Joiners, boat repairers and people who work away from mains power need a hand brace for boring wood. They lean on its head with a palm or the chest and swing the crank with the other hand. They often work beside a wall, where a full turn is impossible, so the brace must also bore on part strokes. It must drive either way and lock solid for starting a hole or backing out a bit. Changing the bit or the drive setting must need no tools. The brace lives in damp sheds and bags among sawdust, and gets oil and grease now and then.

The maker is a hand-tool firm with machining, presswork, woodworking, heat treatment and finishing. Its suppliers offer castings, forgings, plastic and metal mouldings, wire forms, tube, weldments and standard hardware.

| Need | Target or limit |
|---|---|
| Yearly volume | 10,000 |
| Works cost | at most €20 |
| Sweep | 254 mm, the trade's 10 inch size |
| Length without a bit, chuck at any setting | at most 360 mm, for the tool bag |
| Mass | at most 1.1 kg |
| Turning load, both ways | 25 N m without slip or lasting bend |
| Push on the head | 300 N without lasting bend; head still turns freely |
| Pad for palm or chest | at least 60 mm across |
| Auger bits to BS 2054 | square taper tangs, 8 to 10 mm at the large end, 30 to 42 mm long; held when drawn back |
| Round shanks | 4 to 9 mm |
| Swing lost before a part stroke drives | at most 40 degrees |
| Head and chuck axes | in line within 3 mm |

---

**What two hands put into a bent rod**

The 254 mm sweep puts the handle 127 mm from the boring axis. A hard pull of about 200 N there makes the 25 N m. The push is worse for the frame: 300 N passes down the axis while the rod runs 127 mm to one side, so the handle leg bends with 300 × 127 = 38.1 N m.

I choose 11.112 mm (7/16 inch) ground bar in 42CrMo4, bought toughened. Its section modulus is 135 mm³, so the push gives 283 MPa. Mild steel of that size yields at 235 MPa and would stay bent. Mild steel of 13 mm would stand the push at 177 MPa, but the frame goes from 0.30 to 0.40 kg and everything that holds it grows. The thin bar costs stiffness; if the head binds under the push, it must be thicker. All three bends have a 22 mm radius, so one bending tool makes them, and the bar is plated after bending.

The leg is straight for 89 mm between its bends. The handle and its two collars take 79.6 mm of that. A 72 mm wooden barrel can't be threaded round the bends, so I make it as two beech halves, dowelled dry, turned as a pair, then glued round the rod. The bore is 11.6 mm, which leaves 0.49 mm for free turning. The collars are short enough to slide round the bends, and are crimped into dimples in the rod's side.

**A head that stands still**

The head is a beech disc, 69 mm across and 22 mm thick. A stamped flange spreads the push over the wood, and a turned steel quill carries the flange on the rod's end. The push enters the quill through a shoulder, so the staked rim only has to resist pulling off.

A greased plain face under the rod's end would drag with roughly 300 N × 0.15 × 3.7 mm = 0.17 N m. That is little to the arm, but the palm feels it, and it rises when the grease dries. A bought 5 × 11 × 4.5 mm thrust bearing removes most of it. An 8 mm shoulder screw passes the 3.3 mm web and the bearing and leaves 0.2 mm of end play.

**Boring on part strokes, and locking**

One reversible pawl would give drive either way but no lock. I use two, one for each direction, and both engage when the setting is in the middle.

They stand 90 degrees apart round the spindle, so the tooth count must divide by four if both are to drop in together. Eight teeth lose 45 degrees, which is too much. Twelve lose 30. Sixteen would lose 22.5, but the gaps are 3.7 mm wide at the 19.8 mm tooth circle and the pitch would be only 3.9 mm, so the teeth would end in edges 0.2 mm wide. Twelve leave lands of about 1.5 mm.

A separate ratchet wheel would need its own blank and a keyed fit. The €20 aim decides against it: I cut the teeth in the spindle and harden them there.

The tooth flank's push acts about 8.6 mm from the spindle's axis, so at 25 N m one pawl takes 25,000 / 8.6 = 2.9 kN. Its 4 mm hardened pin is in double shear at about 115 MPa. The pawls are sintered, which suits a flat outline at 20,000 a year, and one shape serves both sides when turned over. A single coil spring pushes both tails outward.

The selector is a hexagonal ring round the crank arm, with a cam inside that presses one tail in. A ring on the spindle axis would add its 17 mm to the length and put the fingers beside the turning shell. A spring pin stops the ring at 72 degrees each way, keeps it from sliding off, and also pins the rod.

The body holding all this must let the tails through its shank. The slot leaves two strips, each 3.8 mm thick, with about 107 mm³ of section modulus in the turning direction: 25,000 / 107 = 234 MPa from turning alone. Die-cast zinc would be cheaper but yields near there. I take a 42CrMo4 forging, normalised, and machine only the fitting faces, bores and slot. Welding the rod in would heat this steel at its most loaded place, so the rod is pressed 19 mm deep onto a flat floor and cross-pinned.

**Closing on a square taper**

Three jaws suit a round shank but can't sit evenly on a square. Two jaws with V grooves hold opposite corners. The other two corners are wider than the 10 mm jaw slot, so the spindle's nose has a 14 mm bore, 20 mm deep, to let them in.

The tang tapers and round shanks don't, so the jaws must close at both ends. Their ball heels sit in a 45 degree V in the slot's floor, and their crowned noses bear on a 25 degree cone in the shell. Screwing the shell down closes both. The M25 × 2 thread has a lead angle of about 1.5 degrees and holds itself. Toothed lips close behind a 42 mm tang's shoulder for drawing the bit back. A wire U keeps the heels together and opens the noses.

The jaws are metal injection moulded and hardened, because groove, lug, notch, eye and teeth would each need a machining set-up. The shell is turned from 16MnCr5 with its cone case hardened, and knurled for oily fingers.

**Putting it together**

The collars go round the bent rod and are crimped. The ring goes on the body's shank, and the body is pressed on in a jig that lines it up with the head end; its cross hole then guides the drill through the rod. Washer, spindle and end screw follow, then the pawls, pins and spring with the ring slid back, then the stop pin. The handle halves are glued together round the rod. The jaws and their spring drop in as a pair and the shell holds them. Last come the quill with its flange and bearing, the shoulder screw, and the head on three wood screws.

**Verdicts, and what I would watch**

- Volume: not shown; the processes are chosen for 10,000 a year, but capacity is still to be worked out.
- Cost: not costed, so the €20 stays open until that is done. Teeth cut in the spindle, one pawl pattern, the stamped flange and bought pins, screws and bearing serve it.
- Sweep: met, 254 mm.
- Length: met, 308 mm shut, 320 mm with the jaws fully open, and about 348 mm with the shell just leaving its thread, of 360 allowed.
- Mass: met, about 0.9 kg of 1.1.
- Turning load: to be tested. The pins have ample room. Where the body's shank grips the rod, press fit, turning and push together may reach some 550 MPa, against a yield of about 650. The cross hole's notch comes on top and must be worked out.
- Push: to be tested. The rod's 283 MPa, about 350 inside the bends, is well below its yield of at least 650, but I expect the frame to spring by 5 to 9 mm, and the head must be shown to turn then.
- Pad: met, 69 mm against 60.
- Tangs: to be tested. The grooves take the whole range, but a 30 mm tang that stands on the jaws' lugs ends 12 mm short of the lips, so its hold when drawing back is the least sure; if it slips, the grooves need teeth too, since the lips must stay beyond a 42 mm tang.
- Round shanks: met for size; 3 to 10 mm are held at both ends of the jaws, and thicker ones are not. The torque a smooth shank takes before it slips is to be tested.
- Lost swing: met, 360 / 12 = 30 degrees and some 2 of backlash, against 40.
- Axes: in line as designed; to be tested, since it rests on the pressing jig.
- Lock: both pawls hold, with about 4 degrees of play (2 × 0.3 / 8.6 rad); to be tried on a starting hole.
- No tools: met, the shell and ring turn by hand.

The rod's press fit is 0.03 mm at full bar size and nearly nothing at the bottom of the bar's tolerance; the floor and pin must then hold it, and that sum is still to be done. The 72 mm barrel is short for a broad hand, which will overlap a collar. That is unsolved; the length limit leaves 12 mm for a longer leg and barrel. Nothing is sealed, so sawdust will reach the ratchet and it needs cleaning and grease. If the pawls still jam, the slot needs a cover. The pawls and springs have only grease or oil against damp; a trial must show if they need plating.

design.py (build123d, millimetres) builds the pieces and their assembly, and ends with product, the parts list, where each made piece names the folder of its shop programs. Its other words: bodies: what moves as one, the first standing still; joins: how the copies of a body hold; joints: a tree, each at 0 in the pose drawn; after: joints that move first; holds_by: the pair that keeps a setting, or hand, or load; stops: copies that meet at the end of a range; followers: pushed along until they touch; springs: their two ends; order: each copy with the way it comes from, and how far; show: about six seconds of the product at work; stands: false if it is held, hung or bolted down; comes_out: pulls right out; along: threaded on before the wire is fixed; in_place: wound, tied or threaded where it sits; yearly: how many are made in a year; spec: the ratings, loads, sizes and flows of such a product.

FILE: design.py
"""Ratchet bit brace. Drawn head down: the chuck points along +z, the crank along +x."""
from math import asin, cos, degrees, radians, sin, sqrt, tan

from build123d import *


# Frame
THROW = 127
ROD_D, ROD_CHAMFER = 11.112, 0.8  # 7/16 inch ground bar, h8, toughened as sold
BEND_R = 22
ARM_SLOPE, KNEE_Z = 9, 76  # the head arm, and where it meets the axis
ARM_Z = 226  # the chuck arm
ROD_END_X = 32  # inside the ratchet body
RETAINER_D, ROD_PILOT_D, ROD_TAP_DEPTH, ROD_DRILL_DEPTH = 4, 3.3, 10, 14  # M4 in the head end
DRILL_POINT = 118

# Handle and collars
HANDLE_Z, HANDLE_PLAY = 158, 0.3
HANDLE_L, HANDLE_D, HANDLE_END_D, HANDLE_EDGE_R = 72, 29.5, 22, 3
HANDLE_BORE, HANDLE_RECESS_D, HANDLE_RECESS_L = 11.6, 14.5, 4.5
DOWEL_X, DOWEL_D, DOWEL_L, DOWEL_HOLE_D, DOWEL_DEPTH = 9.6, 3, 9, 3.1, 5  # the halves meet in the crank's plane
COLLAR_D, COLLAR_L, COLLAR_EDGE_R = 18.5, 3.5, 1.5
COLLAR_BORE = 11.7  # wide enough to pass the bends
SLEEVE_D, SLEEVE_L, SLEEVE_BORE = 13.6, 4, ROD_D - 0.02  # the collar's end inside the handle, as crimped
DIMPLE_D, DIMPLE_DEPTH = 2.5, 0.2  # in the rod's side, where thrust doesn't stress it; the crimp sinks the sleeve into it
COLLAR_REACH = HANDLE_L / 2 + HANDLE_PLAY

# Head, flange and quill
HEAD_D, HEAD_H, HEAD_RIM_R = 69, 22, 9.5
FLANGE_D, FLANGE_SUNK = 49, 1
FLANGE_T = 2.28  # 13 gauge sheet
FLANGE_TOP, RECESS_D = HEAD_H - FLANGE_SUNK, FLANGE_D + 1
SOCKET_D, SOCKET_FLOOR = 18, 6  # in the head
SCREW_CIRCLE_R, SCREW_ANGLES = 18, (60, 180, 300)
WOOD_SCREW_D, WOOD_SCREW_L, SCREW_HOLE_D, PILOT_D, PILOT_DEPTH = 3, 16, 3.2, 2.1, 14
NECK_D, NECK_H, QUILL_CHAMFER = 18.5, 17, 0.6
FLANGE_BORE, SPIGOT_D, SPIGOT_L, TAIL_D = 16, 15.9, 10, 14
BEAD_D, BEAD_H = 17.2, 1  # the spigot's end, staked over the flange
QUILL_BORE, WEB_T, WEB_HOLE_D = 11.2, 3.3, 5.3
BEARING_D, BEARING_BORE, BEARING_H, RACE_T = 11, 5, 4.5, 1.3  # thrust ball bearing F5-11M
BEARING_SEAT_D, BEARING_SEAT_H = BEARING_D + 0.02, 2.5
SHOULDER_L, RETAINER_THREAD_L = 8, 8  # shoulder screw: leaves the head 0.2 of end play
QUILL_Z = FLANGE_TOP - SPIGOT_L
ROD_END_Z = QUILL_Z + WEB_T + BEARING_H

# Ratchet body, about the point where chuck arm and spindle cross
BOSS_D, BOSS_TOP, BOSS_BLEND_R = 25, 17.5, 3
BLOCK_W, BLOCK_H, BLOCK_END, BLOCK_EDGE_R = 23.5, 22, 21.5, 3.5
BODY_BOTTOM = -BLOCK_H / 2
FORGE_DRAFT, FORGE_STOCK = 5, 1.2
SHANK_D, SHANK_END, SHANK_CHAMFER = 15.85, 51, 1
SHANK_ROOT_R = 0.8  # under the ring
SLOT_FROM, SLOT_TO, SLOT_H, SLOT_R = 3.5, 30.5, 8.2, 0.5
ROD_SEAT_D, ROD_SEAT_DRILL_D, LEAD_IN = 11.08, 10.8, 0.4  # reamed 0.03 under the rod, which is pressed down on its flat floor
SPINDLE_BORE, STEM_BORE, CHAMBER_FLOOR = 20, 10, -4.6
PIVOT_X, PIVOT_Y, PIVOT_D, PIVOT_L, PIVOT_HOLE_D = 16.5, 6.8, 4, 22, 3.98  # hardened m6 dowels in P7 holes
STOP_PIN_X, STOP_PIN_D, STOP_PIN_L, STOP_PIN_WALL, STOP_PIN_PROUD = 38, 4, 18, 0.8, 2.5  # a spring pin; it also pins the rod in the shank
END_SCREW_D, END_SCREW_L, END_SCREW_HEAD_D, END_PLAY = 6, 12, 13.44, 0.3  # ISO 10642 M6; its head keeps the spindle in
END_SINK_D = END_SCREW_HEAD_D + 2 * END_PLAY

# Cam ring
RING_X, RING_L, RING_FLAT_L = BLOCK_END + 0.2, 17.3, 12.5
RING_AF, RING_D, RING_END_D, RING_BORE = 23.812, 25.5, 20.5, 16  # from 15/16 inch hexagon bar
CAM_R, CAM_DEPTH = 10.3, 7.5  # pocket for the pawl tails
CAM_FOOT, CAM_CREST = 66, 2  # degrees from the crest's middle to each ramp's foot and top
RING_SWING = 72  # each way: the tail has dropped 0.3 behind the crest, and holds the ring on its stop
NOTCH_Z = STOP_PIN_X - STOP_PIN_D / 2 - 0.1 - RING_X

# Pawls and their spring
PAWL_T, PAWL_EDGE_R = 7.9, 0.4
PAWL_BOSS_R, PAWL_HOLE_D, PAWL_NOSE_R, PAWL_BACKLASH, PAWL_CLEAR = 4.3, 4.1, 1.35, 0.3, 0.03
PAWL_GAP_AT = 45  # the tooth gap that each pawl stands in
CROWN_X, CROWN_R, TAIL_END, TAIL_INSIDE = 24.2, 6, 28.5, 4  # the tail
PAWL_SPRING_X, PAWL_POCKET_D, PAWL_POCKET_DEPTH = 24.7, 4.8, 2.2
PAWL_SPRING = dict(wire=0.6, outer=4.4, active_coils=8, free_length=14.6, fitted_length=2 * (TAIL_INSIDE + PAWL_POCKET_DEPTH))

# Spindle, about its shoulder
WASHER_D, WASHER_BORE, WASHER_T = 24.8, 20.2, 0.91
SHOULDER_Z = BOSS_TOP + WASHER_T
THREAD_D, PITCH, THREAD_CHAMFER = 25, 2, 1.5  # M25 x 2
THREAD_L = 43  # to the spindle's nose
JOURNAL_PLAY = 0.12  # room for grease, and for what hardening the teeth between the journals moves them
JOURNAL_D, STEM_D, STEM_SINK_D = SPINDLE_BORE - JOURNAL_PLAY, STEM_BORE - JOURNAL_PLAY, 8.6
TEETH, TEETH_D, ROOT_D, GAP_ANGLE, GAP_R = 12, 19.8, 16.6, 70, 1.6  # the ratchet's teeth are cut in the spindle
TEETH_END, TEETH_L = CHAMBER_FLOOR + END_PLAY - SHOULDER_Z, 8.8
JOURNAL_END = TEETH_END + TEETH_L + 0.5
SPINDLE_END = BODY_BOTTOM + (END_SCREW_HEAD_D - STEM_SINK_D) / 2 - SHOULDER_Z
SPINDLE_PILOT_D, SPINDLE_TAP_DEPTH, SPINDLE_DRILL_DEPTH = 5, 11.5, 14.5
HEEL_Z = 4.5  # the heels' centre when they touch
JAW_SLOT_W, JAW_SLOT_FLOOR = 10, HEEL_Z + 2.5
TANG_BORE_D, TANG_BORE_DEPTH = 14, 20  # in the nose: clears the two corners of a BS 2054 tang that stand across the slot
SEAT_D, SEAT_ANGLE = 7.938, 45  # a round-bottomed V in the slot's floor, which wedges the heels together

# Shell, about its rear face
SHELL_D, SHELL_L, SHELL_NOSE_L, SHELL_NOSE_R, SHELL_TIP_D, SHELL_TIP_R = 34, 60, 19.5, 70, 19, 2
BANDS, BAND_START, BAND_L, BAND_GAP, BAND_GROOVE = 3, 1.5, 11.5, 2, 1  # grip bands and the grooves between them
GROOVES = [BAND_START + k * (BAND_L + BAND_GAP) - BAND_GAP for k in range(1, BANDS)]
KNURL_STARTS, KNURL_PITCH, KNURL_DEPTH = 24, 2.7, 0.6  # a coarse diamond knurl, rolled
KNURL_DRAWN, KNURL_FLOOR, KNURL_RISE = 0.09, 0.3, 0.4  # its pattern is drawn in low relief
KNURL_Z, KNURL_ROWS = 1.6, 31
KNURL_R, KNURL_LEAD = SHELL_D / 2 - KNURL_DRAWN, KNURL_STARTS * KNURL_PITCH
SHELL_THREAD_L, SHELL_CHAMBER_D, CHAMBER_RAMP, CONE_ANGLE = 25, 28.4, 3, 25
MOUTH_D, MOUTH_L = 15, 3.5  # passes the corners of a 10 mm square tang
CONE_START = SHELL_L - MOUTH_L - (SHELL_CHAMBER_D - MOUTH_D) / 2 / tan(radians(CONE_ANGLE))

# Jaws, drawn shut, about the heel. They float between the spindle's V and the shell's cone, which close both ends on the bit
JAW_W, JAW_R, JAW_DRAFT = 9.75, 8.1, 0.5
HEEL_R, HEEL_NECK = 3.9, 3
JAW_BACK_R, JAW_BACK_FROM, JAW_BACK_TO, JAW_HEAD_Z = 6.5, 6.5, 34, 44  # the back clears the shell's thread round a 10 mm shank
JAW_SHOULDER, NOSE_R, NOSE_FROM, NOSE_ARC = 54, 35, CONE_ANGLE - 1, 9  # the nose is crowned, to roll on the shell's cone
JAW_L = JAW_SHOULDER + NOSE_R * (sin(radians(NOSE_FROM + NOSE_ARC)) - sin(radians(NOSE_FROM)))
JAW_OPEN, JAW_MOST = 3, 6.4  # degrees: as drawn, and with 13 mm between the tips
# V groove (height, depth) for the square taper tang of a BS 2054 auger bit, to 10 square and 42 long; the lip closes behind its shoulder
VEE = ((11.5, 1.5), (53.5, 3.8), (54.5, 1.9), (JAW_L - 1, 1.9), (JAW_L + 1, 3.3))
JAW_TEETH, JAW_TOOTH_PITCH, JAW_TOOTH_DEPTH = 3, 1.4, 0.45
LUG_Y, LUG_W, LUG_H, LUG_L, LUG_PLAY = 2.9, 2.6, 2.2, 2.2, 0.4  # each jaw's lug enters a notch in the other, and the bit stands on both

# Jaw spring: a wire U through eyes in both heels; its legs lie along the backs, with their tips sprung in under the noses
WIRE_D, WIRE_BEND_R, WIRE_HALF_W, WIRE_Z, WIRE_PRELOAD = 1.2, 2.5, 9.2, 6.4, 10  # preload in degrees at each corner
WIRE_TIP, WIRE_TUCK, WIRE_SLOT_W = (5.3, 52.5), 3, 1.6  # in the jaw
EYE_Z, EYE_D, GROOVE_FLOOR = 6.7, 3.6, (3.7, 4.85)  # the groove's floor, at the eye and at the nose

LOW = (Align.CENTER, Align.CENTER, Align.MIN)
HIGH = (Align.CENTER, Align.CENTER, Align.MAX)


def polar(r, angle, about=(0, 0)):
    return about[0] + r * cos(radians(angle)), about[1] + r * sin(radians(angle))


def point_length(d):
    return d / 2 / tan(radians(DRILL_POINT / 2))


def drilled(d, depth):
    """A blind hole along -z that ends in the drill's point."""
    with BuildPart() as hole:
        with BuildSketch(Plane.XZ):
            Polygon((0, 0), (0, -depth - point_length(d)), (d / 2, -depth), (d / 2, 0), align=None)
        revolve()
    return hole.part


FRAME_CORNERS = ((0, ROD_END_Z), (0, KNEE_Z), (THROW, KNEE_Z + THROW * tan(radians(ARM_SLOPE))), (THROW, ARM_Z), (ROD_END_X, ARM_Z))
NOSE_CENTRE = polar(-NOSE_R, NOSE_FROM, (JAW_R, JAW_SHOULDER))
SEAT_Z = HEEL_Z + SEAT_D / 2 - HEEL_R
GAP_CENTRE = ROOT_D / 2 + GAP_R
LEG_END = polar(WIRE_TIP[0], -JAW_OPEN, polar(WIRE_TIP[1], 90 - JAW_OPEN))
DIMPLES_Z = [HANDLE_Z + s * (COLLAR_REACH - SLEEVE_L / 2) for s in (-1, 1)]


def shell_height(jaw_angle):
    """How far the shell stands above the spindle's shoulder when its cone holds the jaws at this angle."""
    cone, lean = radians(CONE_ANGLE), radians(CONE_ANGLE + jaw_angle)
    reach = NOSE_CENTRE[0] * cos(lean) + NOSE_CENTRE[1] * sin(lean) + NOSE_R
    return HEEL_Z + (reach - MOUTH_D / 2 * cos(cone)) / sin(cone) - (SHELL_L - MOUTH_L)


def make_frame():
    with BuildPart() as frame:
        with BuildLine(Plane.XZ):
            FilletPolyline(*FRAME_CORNERS, radius=BEND_R)
        with BuildSketch(Plane.XY.offset(ROD_END_Z)):
            Circle(ROD_D / 2)
        sweep()
        chamfer([end.edge() for end in frame.faces().filter_by(GeomType.PLANE)], ROD_CHAMFER)
        with Locations(Location((0, 0, ROD_END_Z), (180, 0, 0))):
            add(drilled(RETAINER_D, ROD_TAP_DEPTH), mode=Mode.SUBTRACT)
            add(drilled(ROD_PILOT_D, ROD_DRILL_DEPTH), mode=Mode.SUBTRACT)
        with Locations((STOP_PIN_X, 0, ARM_Z)):
            Cylinder(STOP_PIN_D / 2, 2 * ROD_D, mode=Mode.SUBTRACT)
        with Locations([Location((THROW, ROD_D / 2, z), (-90, 0, 0)) for z in DIMPLES_Z]):
            add(drilled(DIMPLE_D, DIMPLE_DEPTH), mode=Mode.SUBTRACT)
    return frame.part


def handle_section():
    with BuildSketch() as section:
        with BuildLine():
            barrel = ThreePointArc((HANDLE_END_D / 2, -HANDLE_L / 2), (HANDLE_D / 2, 0), (HANDLE_END_D / 2, HANDLE_L / 2))
            Polyline(barrel @ 1, (HANDLE_BORE / 2, HANDLE_L / 2), (HANDLE_BORE / 2, -HANDLE_L / 2), barrel @ 0)
        make_face()
        fillet(section.vertices().group_by(Axis.X)[-1], HANDLE_EDGE_R)
    return section.sketch


def make_handle_half():
    with BuildPart() as half:
        with BuildSketch(Plane.XZ):
            add(handle_section())
            with Locations((0, -HANDLE_L / 2), (0, HANDLE_L / 2)):
                Rectangle(HANDLE_RECESS_D, 2 * HANDLE_RECESS_L, mode=Mode.SUBTRACT)
        revolve(revolution_arc=180)
        with Locations([Location((x, 0, 0), (90, 0, 0)) for x in (-DOWEL_X, DOWEL_X)]):
            add(drilled(DOWEL_HOLE_D, DOWEL_DEPTH), mode=Mode.SUBTRACT)
    return half.part


def make_collar(sleeve_d=SLEEVE_D, sleeve_bore=SLEEVE_BORE, crimped=True):
    with BuildPart() as collar:
        Cylinder(COLLAR_D / 2, COLLAR_L, align=LOW)
        fillet(collar.edges().filter_by(GeomType.CIRCLE), COLLAR_EDGE_R)
        Hole(COLLAR_BORE / 2)
        with BuildSketch():
            Circle(sleeve_d / 2)
            Circle(sleeve_bore / 2, mode=Mode.SUBTRACT)
        extrude(amount=-SLEEVE_L)
        if crimped:
            with Locations(Location((0, ROD_D / 2, -SLEEVE_L / 2), (-90, 0, 0))):
                add(drilled(DIMPLE_D, DIMPLE_DEPTH))
            with Locations(Location((0, sleeve_d / 2, -SLEEVE_L / 2), (-90, 0, 0))):
                add(drilled(DIMPLE_D, DIMPLE_DEPTH), mode=Mode.SUBTRACT)
    return collar.part


def head_section():
    """A round rim that runs into a shallow dome on the palm side."""
    out, rise = HEAD_D / 2 - HEAD_RIM_R, HEAD_H - 2 * HEAD_RIM_R
    between = (out**2 + rise**2) / (2 * rise)  # from the dome's centre to the rim's
    arc = degrees(asin(out / between))
    with BuildSketch() as section:
        with BuildLine():
            dome = CenterArc((0, between + HEAD_RIM_R), between + HEAD_RIM_R, -90, arc)
            rim = JernArc(dome @ 1, dome % 1, HEAD_RIM_R, 180 - arc)
            Polyline(rim @ 1, (0, HEAD_H), (0, 0))
        make_face()
    return section.sketch


def make_head():
    with BuildPart() as head:
        with BuildSketch(Plane.XZ):
            add(head_section())
        revolve()
        with Locations((0, 0, FLANGE_TOP - FLANGE_T)):
            Cylinder(RECESS_D / 2, HEAD_H, align=LOW, mode=Mode.SUBTRACT)
            with Locations([polar(SCREW_CIRCLE_R, a) for a in SCREW_ANGLES]):
                add(drilled(PILOT_D, PILOT_DEPTH), mode=Mode.SUBTRACT)
        with Locations((0, 0, SOCKET_FLOOR)):
            Cylinder(SOCKET_D / 2, HEAD_H, align=LOW, mode=Mode.SUBTRACT)
    return head.part


def make_flange():
    with BuildPart() as flange:
        Cylinder(FLANGE_D / 2, FLANGE_T, align=HIGH)
        Hole(FLANGE_BORE / 2)
        with Locations([polar(SCREW_CIRCLE_R, a) for a in SCREW_ANGLES]):
            CounterSinkHole(SCREW_HOLE_D / 2, WOOD_SCREW_D, counter_sink_angle=90)
    return flange.part


def make_quill(bead_d=BEAD_D, bead_h=BEAD_H):
    with BuildPart() as quill:
        Cylinder(TAIL_D / 2, SPIGOT_L, align=LOW)
        with Locations((0, 0, SPIGOT_L)):
            Cylinder(NECK_D / 2, NECK_H, align=LOW)
            Cylinder(SPIGOT_D / 2, FLANGE_T, align=HIGH)
        with Locations((0, 0, SPIGOT_L - FLANGE_T)):
            Cylinder(bead_d / 2, bead_h, align=HIGH)
        rims = quill.edges().filter_by(GeomType.CIRCLE).sort_by(Axis.Z)
        chamfer([rims[0], rims[-1]], QUILL_CHAMFER)
        for d, floor in ((QUILL_BORE, WEB_T + BEARING_SEAT_H), (BEARING_SEAT_D, WEB_T)):
            with Locations((0, 0, floor)):
                Cylinder(d / 2, SPIGOT_L + NECK_H, align=LOW, mode=Mode.SUBTRACT)
        Hole(WEB_HOLE_D / 2)
    return quill.part


def forged_block():
    """Boss and block as the dies form them, parted at y = 0, with their ends left long."""
    lean, bottom = BLOCK_W / 2 * tan(radians(FORGE_DRAFT)), BODY_BOTTOM - FORGE_STOCK
    with BuildPart() as block:
        with BuildSketch(Plane.YZ) as section:
            with BuildLine():
                Polyline((0, BLOCK_H / 2 + lean), (BLOCK_W / 2, BLOCK_H / 2), (BLOCK_W / 2, bottom), (0, bottom - lean))
                mirror(about=Plane.YZ)
            make_face()
            fillet([v for v in section.vertices() if abs(v.X) > 1], BLOCK_EDGE_R)
            fillet([v for v in section.vertices() if abs(v.X) < 1], BLOCK_W)
        extrude(amount=2 * BLOCK_END)
        Cylinder(BOSS_D / 2, 4 * BOSS_TOP, rotation=(0, 0, 180))
        fillet([e for e in block.edges() if 0 < e.center().X < BOSS_D / 2 + 1 and abs(e.center().Z) < BLOCK_H], BOSS_BLEND_R)
    return block.part


def shank_section():
    seat, drill, outside = ROD_SEAT_D / 2, ROD_SEAT_DRILL_D / 2, SHANK_D / 2
    with BuildSketch() as section:
        with BuildLine():
            root = CenterArc((BLOCK_END + SHANK_ROOT_R, outside + SHANK_ROOT_R), SHANK_ROOT_R, 180, 90)
            Polyline(root @ 1, (SHANK_END - SHANK_CHAMFER, outside), (SHANK_END, outside - SHANK_CHAMFER), (SHANK_END, seat + LEAD_IN),
                     (SHANK_END - LEAD_IN, seat), (ROD_END_X + 0.5, seat), (ROD_END_X + 0.5, drill), (ROD_END_X, drill), (ROD_END_X, 0), (BLOCK_END, 0), root @ 0)
        make_face()
    return section.sketch


def make_body():
    with BuildPart() as body:
        add(forged_block())
        split(bisect_by=Plane.XY.offset(BODY_BOTTOM))
        split(bisect_by=Plane.XY.offset(BOSS_TOP), keep=Keep.BOTTOM)
        split(bisect_by=Plane.YZ.offset(BLOCK_END), keep=Keep.BOTTOM)
        with BuildSketch():
            add(shank_section())
        revolve(axis=Axis.X)
        with Locations((0, 0, CHAMBER_FLOOR)):
            Cylinder(SPINDLE_BORE / 2, BOSS_TOP - CHAMBER_FLOOR, align=LOW, mode=Mode.SUBTRACT)
        with Locations(Location((0, 0, BODY_BOTTOM), (180, 0, 0))):
            CounterSinkHole(STEM_BORE / 2, END_SINK_D / 2, counter_sink_angle=90)
        with BuildSketch(Plane.XZ):
            with Locations(((SLOT_FROM + SLOT_TO) / 2, 0)):
                RectangleRounded(SLOT_TO - SLOT_FROM, SLOT_H, SLOT_R)
        extrude(amount=BOSS_D, both=True, mode=Mode.SUBTRACT)
        with Locations((PIVOT_X, PIVOT_Y), (PIVOT_X, -PIVOT_Y)):
            Hole(PIVOT_HOLE_D / 2)
        with Locations((STOP_PIN_X, 0)):
            Hole(STOP_PIN_D / 2)
    return body.part


def gap_corners(angle, backlash=0.0, clear=0.0, length=4.5):
    """The V of the tooth gap at this angle: a point out along the driving flank, the apex, and a point out along the other flank."""
    apex = polar(GAP_CENTRE - GAP_R / sin(radians(GAP_ANGLE / 2)) + clear, angle)
    apex = polar(backlash / sin(radians(GAP_ANGLE)), angle - GAP_ANGLE / 2, apex)
    return polar(length, angle + GAP_ANGLE / 2, apex), apex, polar(length, angle - GAP_ANGLE / 2, apex)


def pawl_outline():
    """The pawl on the +y side, where it sits in the body."""
    side, crown_y = BLOCK_W / 2, sqrt(CAM_R**2 - (PAWL_T / 2) ** 2)
    flank, nose, ramp = gap_corners(PAWL_GAP_AT, PAWL_BACKLASH, PAWL_CLEAR)
    crown = lambda x: (x, crown_y - CROWN_R + sqrt(CROWN_R**2 - (x - CROWN_X) ** 2))
    with BuildSketch() as outline:
        with BuildLine():
            Polyline(crown(TAIL_END), (TAIL_END, TAIL_INSIDE), (BLOCK_END, TAIL_INSIDE), (PIVOT_X + 2, PIVOT_Y - PAWL_BOSS_R),
                     (PIVOT_X - 2, PIVOT_Y - PAWL_BOSS_R), ramp, nose, flank, (flank[0], side), (BLOCK_END - 1.7, side),
                     (BLOCK_END - 1, crown(BLOCK_END + 0.5)[1]), crown(BLOCK_END + 0.5))
            ThreePointArc(crown(BLOCK_END + 0.5), crown(CROWN_X), crown(TAIL_END))
        make_face()
        fillet([v for v in outline.vertices() if v.X > PIVOT_X - 3 or v.Y > side - 1], PAWL_EDGE_R)
        fillet(outline.vertices().sort_by(Axis.X)[0], PAWL_NOSE_R)
    return outline.sketch


def make_pawl():
    with BuildPart() as pawl:
        with BuildSketch():
            add(pawl_outline())
        extrude(amount=PAWL_T / 2, both=True)
        with Locations((PIVOT_X, PIVOT_Y)):
            Hole(PAWL_HOLE_D / 2)
        with Locations(Location((PAWL_SPRING_X, TAIL_INSIDE, 0), (90, 0, 0))):
            add(drilled(PAWL_POCKET_D, PAWL_POCKET_DEPTH), mode=Mode.SUBTRACT)
    return pawl.part


def cam_ramp():
    """Foot, middle and top of the ramp on the +y side."""
    return polar(CAM_R, CAM_FOOT), polar((CAM_R + RING_BORE / 2) / 2, (CAM_FOOT + CAM_CREST) / 2), polar(RING_BORE / 2, CAM_CREST)


def cam_outline():
    """A round pocket, closed in on one side by two even ramps that meet in a crest at the bore."""
    with BuildSketch() as cam:
        with BuildLine():
            ramp = ThreePointArc(*cam_ramp())
            Line(ramp @ 1, ((ramp @ 1).X, 0))
            CenterArc((0, 0), CAM_R, CAM_FOOT, 180 - CAM_FOOT)
            mirror(about=Plane.XZ)
        make_face()
    return cam.sketch

def notch_outline():
    """The room that the stop pin sweeps as the ring turns."""
    with BuildSketch() as notch:
        ends = [polar(RING_D, s * RING_SWING, polar(STOP_PIN_D / 2, s * (RING_SWING + 90))) for s in (-1, 1)]
        Polygon((-STOP_PIN_D / 2 / sin(radians(RING_SWING)), 0), ends[0], (2 * RING_D, 0), ends[1], align=None)
    return notch.sketch


def make_cam_ring():
    with BuildPart() as ring:
        with BuildSketch(Plane.XZ):
            Polygon((RING_BORE / 2 + SHANK_ROOT_R, 0), (RING_D / 2, 0), (RING_D / 2, RING_FLAT_L), (RING_END_D / 2, RING_L),
                    (RING_BORE / 2, RING_L), (RING_BORE / 2, SHANK_ROOT_R), align=None)
        revolve()
        with BuildSketch():
            RegularPolygon(RING_AF / 2, 6, major_radius=False)
        extrude(amount=RING_L, mode=Mode.INTERSECT)
        with BuildSketch():
            add(cam_outline())
        extrude(amount=CAM_DEPTH, mode=Mode.SUBTRACT)
        with BuildSketch(Plane.XY.offset(NOTCH_Z)):
            add(notch_outline())
        extrude(amount=RING_L, mode=Mode.SUBTRACT)
    return ring.part


def make_washer():
    with BuildPart() as washer:
        Cylinder(WASHER_D / 2, WASHER_T, align=LOW)
        Hole(WASHER_BORE / 2)
    return washer.part


def make_spindle():
    with BuildPart() as spindle:
        with BuildSketch(Plane.XZ):
            Polygon((0, SPINDLE_END + STEM_SINK_D / 2), (STEM_SINK_D / 2, SPINDLE_END), (STEM_D / 2 - 0.3, SPINDLE_END), (STEM_D / 2, SPINDLE_END + 0.3),
                    (STEM_D / 2, TEETH_END), (TEETH_D / 2 - 0.3, TEETH_END), (TEETH_D / 2, TEETH_END + 0.3), (TEETH_D / 2, JOURNAL_END),
                    (JOURNAL_D / 2, JOURNAL_END + 0.3), (JOURNAL_D / 2, 0), (THREAD_D / 2 - 0.5, 0), (THREAD_D / 2, 0.5),
                    (THREAD_D / 2, THREAD_L - THREAD_CHAMFER), (THREAD_D / 2 - THREAD_CHAMFER, THREAD_L), (0, THREAD_L), align=None)
        revolve()
        with BuildSketch(Plane.XY.offset(TEETH_END)) as gaps:
            with PolarLocations(0, TEETH, PAWL_GAP_AT):
                Polygon(*gap_corners(0, length=4), align=None)
            fillet([v for v in gaps.vertices() if Vector(v).length < GAP_CENTRE - GAP_R], GAP_R)
        extrude(amount=TEETH_L, mode=Mode.SUBTRACT)
        with Locations((0, 0, JAW_SLOT_FLOOR)):
            Box(2 * THREAD_D, JAW_SLOT_W, THREAD_L, align=LOW, mode=Mode.SUBTRACT)
        with Locations((0, 0, THREAD_L)):
            add(drilled(TANG_BORE_D, TANG_BORE_DEPTH), mode=Mode.SUBTRACT)
        add(heel_seat(), mode=Mode.SUBTRACT)
        with Locations(Location((0, 0, SPINDLE_END), (180, 0, 0))):
            add(drilled(END_SCREW_D, SPINDLE_TAP_DEPTH), mode=Mode.SUBTRACT)
            add(drilled(SPINDLE_PILOT_D, SPINDLE_DRILL_DEPTH), mode=Mode.SUBTRACT)
    return spindle.part


def heel_seat():
    """The room that a ball sweeps down one flank of the V and up the other."""
    with BuildPart() as seat:
        with BuildSketch(Plane.XZ) as vee:
            reach = polar(THREAD_D, 90 - SEAT_ANGLE, (0, SEAT_Z))
            Polygon((0, SEAT_Z), reach, (-reach[0], reach[1]), align=None)
            offset(amount=SEAT_D / 2)
        extrude(amount=SEAT_D / 2, both=True)
        fillet([e for e in seat.edges() if abs(e.center().Y) > 1], SEAT_D / 2 - 0.01)
        split(bisect_by=Plane.XY.offset(JAW_SLOT_FLOOR + 1), keep=Keep.BOTTOM)
    return seat.part


def shell_section():
    with BuildSketch() as section:
        with BuildLine():
            nose = RadiusArc((SHELL_TIP_D / 2, SHELL_L), (SHELL_D / 2, SHELL_L - SHELL_NOSE_L), SHELL_NOSE_R)
            Polyline(nose @ 0, (MOUTH_D / 2, SHELL_L), (MOUTH_D / 2, SHELL_L - MOUTH_L), (SHELL_CHAMBER_D / 2, CONE_START),
                     (SHELL_CHAMBER_D / 2, SHELL_THREAD_L + CHAMBER_RAMP), (THREAD_D / 2, SHELL_THREAD_L), (THREAD_D / 2, 0.5), (THREAD_D / 2 + 0.5, 0),
                     (SHELL_D / 2 - BAND_START, 0), (SHELL_D / 2, BAND_START), nose @ 1)
        make_face()
        fillet(section.vertices().group_by(Axis.Y)[-1].sort_by(Axis.X)[-1], SHELL_TIP_R)
    return section.sketch


def diamond():
    """One pyramid of the grip, on the +x side, as the knurling wheels leave it; its base lies under the grooves' floor."""
    half = (KNURL_PITCH - KNURL_FLOOR) / 2
    apex = KNURL_R + KNURL_RISE
    depth, wide = polar(KNURL_R, 360 * half / KNURL_LEAD)
    high = half * (apex - depth) / KNURL_RISE
    with BuildPart() as pyramid:
        with BuildSketch(Plane.YZ.offset(depth)):
            Polygon((wide, 0), (0, high), (-wide, 0), (0, -high), align=None)
        loft([pyramid.pending_faces[0], Vertex(apex, 0, 0)])
        scale(by=1.02, about=(apex, 0, 0))
    return pyramid.part


def make_shell():
    with BuildPart() as shell:
        Cylinder(KNURL_R, SHELL_L + 2, align=LOW, rotation=(0, 0, 90 / KNURL_STARTS))
        with Locations([Location((0, 0, KNURL_Z + KNURL_PITCH * row / 2), (0, 0, 360 / KNURL_STARTS * (k + row % 2 / 2)))
                        for row in range(KNURL_ROWS) for k in range(KNURL_STARTS)]):
            add(diamond())
        with BuildSketch(Plane.XZ.rotated((0, 0, 90 / KNURL_STARTS))):
            add(shell_section())
            with Locations([(SHELL_D / 2, z + BAND_GAP / 2) for z in GROOVES]):
                Rectangle(2 * BAND_GROOVE, BAND_GAP, mode=Mode.SUBTRACT)
        revolve(mode=Mode.INTERSECT)
    return shell.part


def jaw_hollows():
    """All that lies on the inner side of a jaw: face, heel relief, V groove, teeth, notch, and the eye and pocket for the spring; less the lug."""
    with BuildPart() as hollows:
        with BuildSketch(Plane.XZ):
            teeth = [p for k in range(JAW_TEETH, 0, -1) for z in [JAW_L - k * JAW_TOOTH_PITCH]
                     for p in ((0, z), (JAW_TOOTH_DEPTH, z + JAW_TOOTH_DEPTH), (0, z + 2 * JAW_TOOTH_DEPTH))]
            Polygon(polar(20, JAW_MOST + 1 - 90), (0, 0), *teeth, (0, JAW_L + 20), (-20, JAW_L + 20), (-20, polar(20, JAW_MOST + 1 - 90)[1]), align=None)
        extrude(amount=20, both=True)
        for z, depth in VEE:
            with BuildSketch(Plane.XY.offset(z)):
                Polygon((depth, 0), (-1, depth + 1), (-1, -depth - 1), align=None)
        loft(ruled=True)
        with Locations((0, 0, VEE[0][0] - LUG_L / 2)):
            with Locations((-LUG_H / 2, LUG_Y)):
                Box(LUG_H, LUG_W, LUG_L, mode=Mode.SUBTRACT)
            with Locations((0, LUG_W / 2 + LUG_PLAY - LUG_Y)):
                Box(2 * (LUG_H + 0.1), JAW_W, LUG_L + 2 * LUG_PLAY, align=(Align.CENTER, Align.MAX, Align.CENTER))
        with Locations(Location((0, 0, EYE_Z), (0, 90, 0))):
            Cylinder(EYE_D / 2, GROOVE_FLOOR[0], align=LOW)
        with BuildSketch(Plane.XZ):
            roof, (x, z) = 0.15, (WIRE_TIP[0] + WIRE_D / 2, WIRE_TIP[1])  # the pocket's roof slopes, so that only the wire's tip bears on it
            Polygon((0, z - WIRE_TUCK), (x + roof * WIRE_TUCK, z - WIRE_TUCK), (x - roof * 0.7, z + 0.7), (0, z + 0.7), align=None)
        extrude(amount=WIRE_SLOT_W / 2, both=True)
    return hollows.part


def jaw_outside():
    with BuildPart() as outside:
        with BuildSketch(Plane.XZ):
            with BuildLine():
                heel = CenterArc((0, 0), HEEL_R, -90, 90)
                nose = CenterArc(NOSE_CENTRE, NOSE_R, NOSE_FROM, NOSE_ARC)
                Polyline(heel @ 1, (HEEL_R, HEEL_NECK), (JAW_BACK_R, JAW_BACK_FROM), (JAW_BACK_R, JAW_BACK_TO), (JAW_R, JAW_HEAD_Z), nose @ 0)
                Polyline(nose @ 1, (0, JAW_L + 0.2), heel @ 0)
            make_face()
        revolve()
        with BuildSketch(Plane.XY.offset(-JAW_L)):
            narrow = JAW_W / 2 - 2 * JAW_R * tan(radians(JAW_DRAFT))
            Polygon((0, -JAW_W / 2), (2 * JAW_R, -narrow), (2 * JAW_R, narrow), (0, JAW_W / 2), (-JAW_R, JAW_W / 2), (-JAW_R, -JAW_W / 2), align=None)
        extrude(amount=3 * JAW_L, mode=Mode.INTERSECT)
        with BuildSketch(Plane.XZ):  # the groove for the spring's leg
            end = WIRE_TIP[1] - WIRE_TUCK
            Polygon((GROOVE_FLOOR[0], EYE_Z), (2 * JAW_R, EYE_Z), (2 * JAW_R, end), (GROOVE_FLOOR[1], end), (GROOVE_FLOOR[0], EYE_Z + EYE_D), align=None)
        extrude(amount=WIRE_SLOT_W / 2, both=True, mode=Mode.SUBTRACT)
        with Locations(Location((0, 0, EYE_Z), (0, 90, 0))):
            Hole(EYE_D / 2)
    return outside.part


def make_jaw():
    with BuildPart() as jaw:
        add(jaw_outside())
        add(jaw_hollows(), mode=Mode.SUBTRACT)
    return jaw.part


def make_jaw_spring():
    with BuildPart() as spring:
        with BuildLine(Plane.XZ) as wire:
            FilletPolyline((-LEG_END[0], LEG_END[1]), (-WIRE_HALF_W, WIRE_Z), (WIRE_HALF_W, WIRE_Z), LEG_END, radius=WIRE_BEND_R)
        with BuildSketch(Plane(wire.line @ 0, z_dir=wire.line % 0)):
            Circle(WIRE_D / 2)
        sweep()
    return spring.part


def make_pawl_spring():
    with BuildPart() as tube:
        Cylinder(PAWL_SPRING["outer"] / 2, PAWL_SPRING["fitted_length"], align=LOW)
        Hole(PAWL_SPRING["outer"] / 2 - PAWL_SPRING["wire"])
    return tube.part


# Bought parts
def make_pawl_pin():
    with BuildPart() as pin:
        Cylinder(PIVOT_D / 2, PIVOT_L, align=LOW)
        chamfer(pin.edges().filter_by(GeomType.CIRCLE), PIVOT_D / 10)
    return pin.part


def make_stop_pin():
    with BuildPart() as pin:
        Cylinder((STOP_PIN_D + 0.03) / 2, STOP_PIN_L, align=LOW)  # drawn sprung in; free, it is 4.5 across and slit
        chamfer(pin.edges().filter_by(GeomType.CIRCLE), STOP_PIN_WALL / 2)
        Hole(STOP_PIN_D / 2 - STOP_PIN_WALL)
    return pin.part


def make_dowel():
    with BuildPart() as dowel:
        Cylinder(DOWEL_D / 2, DOWEL_L)
        chamfer(dowel.edges().filter_by(GeomType.CIRCLE), DOWEL_D / 10)
    return dowel.part


def make_wood_screw():
    r = WOOD_SCREW_D / 2
    with BuildPart() as screw:
        with BuildSketch(Plane.XZ):
            Polygon((0, 0), (0, -WOOD_SCREW_L), (0.15, -WOOD_SCREW_L), (r, 2.4 * r - WOOD_SCREW_L), (r, -r), (2 * r, 0), align=None)
        revolve()
        with BuildSketch():
            Rectangle(3, 0.7)
            Rectangle(0.7, 3)
        extrude(amount=-1.2, mode=Mode.SUBTRACT)
    return screw.part


def make_end_screw():
    r, head = END_SCREW_D / 2, END_SCREW_HEAD_D / 2
    with BuildPart() as screw:
        with BuildSketch(Plane.XZ):
            Polygon((0, 0), (0, -END_SCREW_L), (r - 0.6, -END_SCREW_L), (r, 0.6 - END_SCREW_L), (r, r - head), (head, 0), align=None)
        revolve()
        with BuildSketch():
            RegularPolygon(2, 6, major_radius=False)
        extrude(amount=-2.6, mode=Mode.SUBTRACT)
    return screw.part


def make_retaining_screw():
    with BuildPart() as screw:
        Cylinder(4.5, 4, align=LOW)
        Cylinder(BEARING_BORE / 2 - 0.02, SHOULDER_L, align=HIGH)
        Cylinder(RETAINER_D / 2, SHOULDER_L + RETAINER_THREAD_L, align=HIGH)
        with BuildSketch(Plane.XY.offset(4)):
            RegularPolygon(1.25, 6, major_radius=False)
        extrude(amount=-2.5, mode=Mode.SUBTRACT)
    return screw.part


def make_bearing_seat():
    with BuildPart() as ring:
        Cylinder(BEARING_D / 2, BEARING_H - RACE_T, align=LOW)  # the standing ring, balls and cage as one
        chamfer(ring.edges().filter_by(GeomType.CIRCLE), 0.2)
        Hole(BEARING_BORE / 2 + 0.1)
    return ring.part


def make_bearing_ring():
    with BuildPart() as ring:
        Cylinder(BEARING_D / 2 - 0.1, RACE_T, align=LOW)
        Hole(BEARING_BORE / 2)
    return ring.part


RATCHET, GRIP = Pos(0, 0, ARM_Z), Pos(THROW, 0, HANDLE_Z)
CHUCK_Z = ARM_Z + SHOULDER_Z
JAW_PIVOT = (0, 0, CHUCK_Z + HEEL_Z)

if __name__ == "__main__":
    half, dowel, collar = make_handle_half(), make_dowel(), make_collar()
    pawl, pawl_pin, jaw, wood_screw = make_pawl(), make_pawl_pin(), make_jaw(), make_wood_screw()
    assembly = Compound(children=[
        Location() * make_head(),  # Head-1
        Pos(0, 0, FLANGE_TOP) * make_flange(),  # Flange-1
        Pos(0, 0, QUILL_Z) * make_quill(),  # Quill-1
        *[Pos(*polar(SCREW_CIRCLE_R, a), FLANGE_TOP) * wood_screw for a in SCREW_ANGLES],  # Wood screw
        Pos(0, 0, QUILL_Z + WEB_T) * make_bearing_seat(),  # Bearing seat-1
        Pos(0, 0, ROD_END_Z - RACE_T) * make_bearing_ring(),  # Bearing ring-1
        Pos(0, 0, ROD_END_Z - SHOULDER_L) * Rot(180, 0, 0) * make_retaining_screw(),  # Retaining screw-1
        Location() * make_frame(),  # Frame-1
        *[GRIP * Rot(0, 0, a) * half for a in (0, 180)],  # Handle half
        *[GRIP * Pos(x, 0, 0) * Rot(90, 0, 0) * dowel for x in (-DOWEL_X, DOWEL_X)],  # Dowel
        *[GRIP * Rot(0, a, 0) * Pos(0, 0, COLLAR_REACH) * collar for a in (0, 180)],  # Collar
        RATCHET * make_body(),  # Ratchet body-1
        *[RATCHET * Rot(a, 0, 0) * pawl for a in (0, 180)],  # Pawl
        *[RATCHET * Pos(PIVOT_X, y, -PIVOT_L / 2) * pawl_pin for y in (PIVOT_Y, -PIVOT_Y)],  # Pawl pin
        RATCHET * Pos(PAWL_SPRING_X, PAWL_SPRING["fitted_length"] / 2, 0) * Rot(90, 0, 0) * make_pawl_spring(),  # Pawl spring-1
        RATCHET * Pos(RING_X, 0, 0) * Rot(0, 90, 180) * make_cam_ring(),  # Cam ring-1
        RATCHET * Pos(STOP_PIN_X, 0, SHANK_D / 2 + STOP_PIN_PROUD - STOP_PIN_L) * make_stop_pin(),  # Stop pin-1
        RATCHET * Pos(0, 0, BODY_BOTTOM) * Rot(180, 0, 0) * make_end_screw(),  # End screw-1
        RATCHET * Pos(0, 0, BOSS_TOP) * make_washer(),  # Thrust washer-1
        Pos(0, 0, CHUCK_Z) * make_spindle(),  # Spindle-1
        *[Pos(JAW_PIVOT) * Rot(0, 0, a) * Rot(0, JAW_OPEN, 0) * jaw for a in (0, 180)],  # Jaw
        Pos(JAW_PIVOT) * make_jaw_spring(),  # Jaw spring-1
        Pos(0, 0, CHUCK_Z + shell_height(JAW_OPEN)) * make_shell(),  # Shell-1
    ])

X, Y, Z = (1, 0, 0), (0, 1, 0), (0, 0, 1)
UP, DOWN = Z, (0, 0, -1)
SHELL_SHUT, SHELL_OFF = (360 * (h - shell_height(JAW_OPEN)) / PITCH for h in (shell_height(0), THREAD_L + 0.5))
RED = "#a01c2c paint"
RING_BACK = {"Cam ring-1": (CAM_DEPTH + 2, 0, 0)}


def made(name, material, finish, **more):
    return {name: {"folder": name.lower().replace(" ", "_"), "material": material, "finish": finish, **more}}


def thread(male, d, pitch, z0, z1):
    return {"male": male, "d": d, "pitch": pitch, "from": [0, 0, z0], "to": [0, 0, z1]}


def put(copy, way, travel, **more):
    return {"put": [copy], "from": way, "travel": travel, **more}


product = {
    "name": "Ratchet bit brace",
    "yearly": 10000,
    "pieces": {
        **made("Head", "beech", RED),
        **made("Flange", "mild steel S235", "chrome"),
        **made("Quill", "mild steel S235", "chrome", set=True),
        **made("Frame", "alloy steel 42CrMo4", "chrome", threads=[thread(False, RETAINER_D, 0.7, ROD_END_Z, ROD_END_Z + ROD_TAP_DEPTH)]),
        **made("Handle half", "beech", RED),
        **made("Collar", "cold-heading steel C10C", RED, set=True),
        **made("Ratchet body", "alloy steel 42CrMo4", "chrome"),
        **made("Pawl", "sintered steel", "steel"),
        **made("Pawl spring", "spring steel", "spring steel"),
        **made("Cam ring", "free-cutting steel 11SMnPb30", "chrome"),
        **made("Thrust washer", "spring steel", "steel"),
        **made("Spindle", "alloy steel 42CrMo4", "zinc steel", threads=[thread(True, THREAD_D, PITCH, 0, THREAD_L)]),
        **made("Jaw", "alloy steel 42CrMo4", "blackened steel"),
        **made("Jaw spring", "spring steel", "spring steel", flexible=True),
        **made("Shell", "case-hardening steel 16MnCr5", "chrome", threads=[thread(False, THREAD_D, PITCH, 0, SHELL_THREAD_L)]),
        "Wood screw": {"bought": f"WOOD {WOOD_SCREW_D}x{WOOD_SCREW_L}"},
        "End screw": {"bought": f"ISO10642 M{END_SCREW_D}x{END_SCREW_L}"},
        "Dowel": {"bought": f"beech dowel {DOWEL_D} x {DOWEL_L}", "material": "beech", "finish": "beech", "grams": 0.05},
        "Pawl pin": {"bought": f"hardened dowel pin ISO 8734 {PIVOT_D} x {PIVOT_L}", "material": "bearing steel 100Cr6", "finish": "steel", "grams": 2.2},
        "Stop pin": {"bought": f"spring pin ISO 8752 {STOP_PIN_D} x {STOP_PIN_L}", "material": "spring steel", "finish": "steel", "grams": 1.1},
        "Retaining screw": {"bought": "socket shoulder screw 5 x 8, M4", "material": "steel", "finish": "blackened steel", "grams": 4,
                            "threads": [thread(True, RETAINER_D, 0.7, -SHOULDER_L, -SHOULDER_L - RETAINER_THREAD_L)]},
        "Bearing seat": {"bought": "thrust ball bearing F5-11M", "material": "bearing steel 100Cr6", "finish": "steel", "grams": 1.2},
        "Bearing ring": {"bought": "thrust ball bearing F5-11M", "material": "bearing steel 100Cr6", "finish": "steel", "grams": 0.6},
    },
    "bodies": {
        "head": ["Head-1", "Flange-1", "Quill-1", "Bearing seat-1"],
        "frame": ["Frame-1", "Collar-1", "Collar-2", "Bearing ring-1", "Retaining screw-1", "Ratchet body-1", "Pawl pin-1", "Pawl pin-2",
                  "Stop pin-1", "Thrust washer-1", "Pawl spring-1"],  # the washer floats, and the spring rides in the pawls
        "handle": ["Handle half-1", "Handle half-2", "Dowel-1", "Dowel-2"],
        "ring": ["Cam ring-1"],
        "far pawl": ["Pawl-1"],
        "near pawl": ["Pawl-2"],
        "spindle": ["Spindle-1", "End screw-1", "Jaw spring-1"],  # the spring rides in the jaws
        "shell": ["Shell-1"],
        "right jaw": ["Jaw-1"],
        "left jaw": ["Jaw-2"],
    },

    "joins": [
        ["Quill-1", "Flange-1", "stake"],
        ["Handle half-1", "Handle half-2", "glue"],
        *[[f"Dowel-{i}", f"Handle half-{k}", "glue"] for i in (1, 2) for k in (1, 2)],
        ["Collar-1", "Frame-1", "crimp"],
        ["Collar-2", "Frame-1", "crimp"],
        ["Frame-1", "Ratchet body-1", "press"],
        ["Stop pin-1", "Ratchet body-1", "press"],
        ["Stop pin-1", "Frame-1", "press"],
        ["Pawl pin-1", "Ratchet body-1", "press"],
        ["Pawl pin-2", "Ratchet body-1", "press"],
        ["End screw-1", "Spindle-1", "glue"],  # screwed in with thread locker
        ["Retaining screw-1", "Frame-1", "glue"],  # screwed in with thread locker
    ],
    "joints": [
        {"name": "crank", "type": "hinge", "on": "head", "moves": "frame", "at": (0, 0, FLANGE_TOP), "axis": Z, "holds_by": "hand"},
        {"name": "handle", "type": "hinge", "on": "frame", "moves": "handle", "at": (THROW, 0, HANDLE_Z), "axis": Z},
        {"name": "selector", "type": "hinge", "on": "frame", "moves": "ring", "at": (RING_X + RING_FLAT_L, 0, ARM_Z), "axis": X,
         "range": [-RING_SWING, RING_SWING], "holds_by": ["Pawl-1", "Cam ring-1"]},  # the lifted pawl's tail holds an end, both tails the middle
        {"name": "far pawl", "type": "hinge", "on": "frame", "moves": "far pawl", "at": (PIVOT_X, PIVOT_Y, ARM_Z), "axis": DOWN, "range": [0, 20]},
        {"name": "near pawl", "type": "hinge", "on": "frame", "moves": "near pawl", "at": (PIVOT_X, -PIVOT_Y, ARM_Z), "axis": UP, "range": [0, 20]},
        # Locked with the selector in the middle; at each end of the selector it runs free one way only
        {"name": "ratchet", "type": "hinge", "on": "frame", "moves": "spindle", "at": (0, 0, ARM_Z), "axis": Z, "after": {"selector": RING_SWING}},
        {"name": "chuck", "type": "screw", "on": "spindle", "moves": "shell", "at": JAW_PIVOT, "axis": Z, "pitch": PITCH,
         "range": [SHELL_SHUT, SHELL_OFF], "comes_out": True},
        # Empty, the jaws rock on their heels; a bit also spreads the heels up the V, by 4.8 each at most
        {"name": "right jaw", "type": "hinge", "on": "spindle", "moves": "right jaw", "at": JAW_PIVOT, "axis": Y, "range": [-JAW_OPEN, JAW_MOST - JAW_OPEN]},
        {"name": "left jaw", "type": "hinge", "on": "spindle", "moves": "left jaw", "at": JAW_PIVOT, "axis": (0, -1, 0), "range": [-JAW_OPEN, JAW_MOST - JAW_OPEN]},
    ],
    "stops": [{"joint": "selector", "at": a, "between": ["Cam ring-1", "Stop pin-1"]} for a in (-RING_SWING, RING_SWING)],
    "followers": [
        {"joint": "far pawl", "between": ["Pawl-1", "Spindle-1", "Cam ring-1"], "toward": -1},
        {"joint": "near pawl", "between": ["Pawl-2", "Spindle-1", "Cam ring-1"], "toward": -1},
        {"joint": "right jaw", "between": ["Jaw-1", "Shell-1"], "toward": 1},
        {"joint": "left jaw", "between": ["Jaw-2", "Shell-1"], "toward": 1},
    ],
    "springs": [
        {"copy": "Pawl spring-1", "from": ["far pawl", (PAWL_SPRING_X, PAWL_SPRING["fitted_length"] / 2, ARM_Z)],
         "to": ["near pawl", (PAWL_SPRING_X, -PAWL_SPRING["fitted_length"] / 2, ARM_Z)]},
        {"copy": "Jaw spring-1", "from": ["left jaw", (-LEG_END[0], 0, JAW_PIVOT[2] + LEG_END[1])],
         "to": ["right jaw", (LEG_END[0], 0, JAW_PIVOT[2] + LEG_END[1])]},
    ],
    # Journals, pawls, cam and head bearing are greased as they go in; jaws and thread are oiled, and the handle's bore is waxed
    "order": [
        {"put": ["Frame-1"]},
        {"put": ["Collar-1", "Collar-2"], "along": "Frame-1"},  # on the bent and plated rod; then crimped over their dimples
        {"group": "body", "steps": [{"put": ["Ratchet body-1"]}, put("Cam ring-1", X, 35)]},
        put("@body", (-1, 0, 0), 25),  # pressed home in a jig that lines it up with the head end; its cross hole then guides the drill through the rod
        put("Thrust washer-1", UP, 5),
        put("Spindle-1", UP, 30),
        put("End screw-1", DOWN, 15),
        put("Pawl-1", Y, 15, aside=RING_BACK),
        put("Pawl pin-1", DOWN, 25),
        put("Pawl spring-1", (0, -1, 0), 25, aside=RING_BACK),
        put("Pawl-2", (0, -1, 0), 15, aside=RING_BACK),
        put("Pawl pin-2", DOWN, 25),
        put("Stop pin-1", UP, 25),
        put("Handle half-1", Y, 20),
        {"put": ["Dowel-1", "Dowel-2"], "from": (0, -1, 0), "travel": 10},
        put("Handle half-2", (0, -1, 0), 20),
        {"group": "jaws", "steps": [{"put": ["Jaw-1"]}, put("Jaw-2", (-1, 0, 0), 10), {"put": ["Jaw spring-1"], "in_place": "threaded"}]},
        put("@jaws", UP, 45),
        put("Shell-1", UP, 65),
        {"group": "quill", "steps": [
            {"put": ["Quill-1"]},
            put("Flange-1", DOWN, 15),
            {"put": ["Bearing seat-1", "Bearing ring-1"], "from": UP, "travel": 30}]},
        put("@quill", DOWN, 25),
        put("Retaining screw-1", DOWN, 20),
        put("Head-1", DOWN, 20),
        {"put": ["Wood screw-1", "Wood screw-2", "Wood screw-3"], "from": UP, "travel": 20},
    ],
    "show": [
        {"move": {"chuck": -900}, "seconds": 1.2},
        {"move": {"crank": 360, "handle": -360}, "seconds": 1.6, "steady": True},
        {"move": {"selector": RING_SWING}, "seconds": 0.6},
        {"move": {"crank": 270, "handle": -270, "ratchet": 90}, "seconds": 0.7},
        {"move": {"crank": 360, "handle": -360}, "seconds": 0.6},
        {"move": {"crank": 270, "handle": -270, "ratchet": 180}, "seconds": 0.7},
        {"move": {"crank": 360, "handle": -360}, "seconds": 0.6},
    ],
    "stands": False,
    "spec": {
        "size": [176, 69, 314],
        "grams": 900,
        "loads": [{"joint": "ratchet", "newton_metres": 25}, {"on": "Head-1", "newtons": 300, "way": UP, "at": (0, 0, 0)}],
    },
}
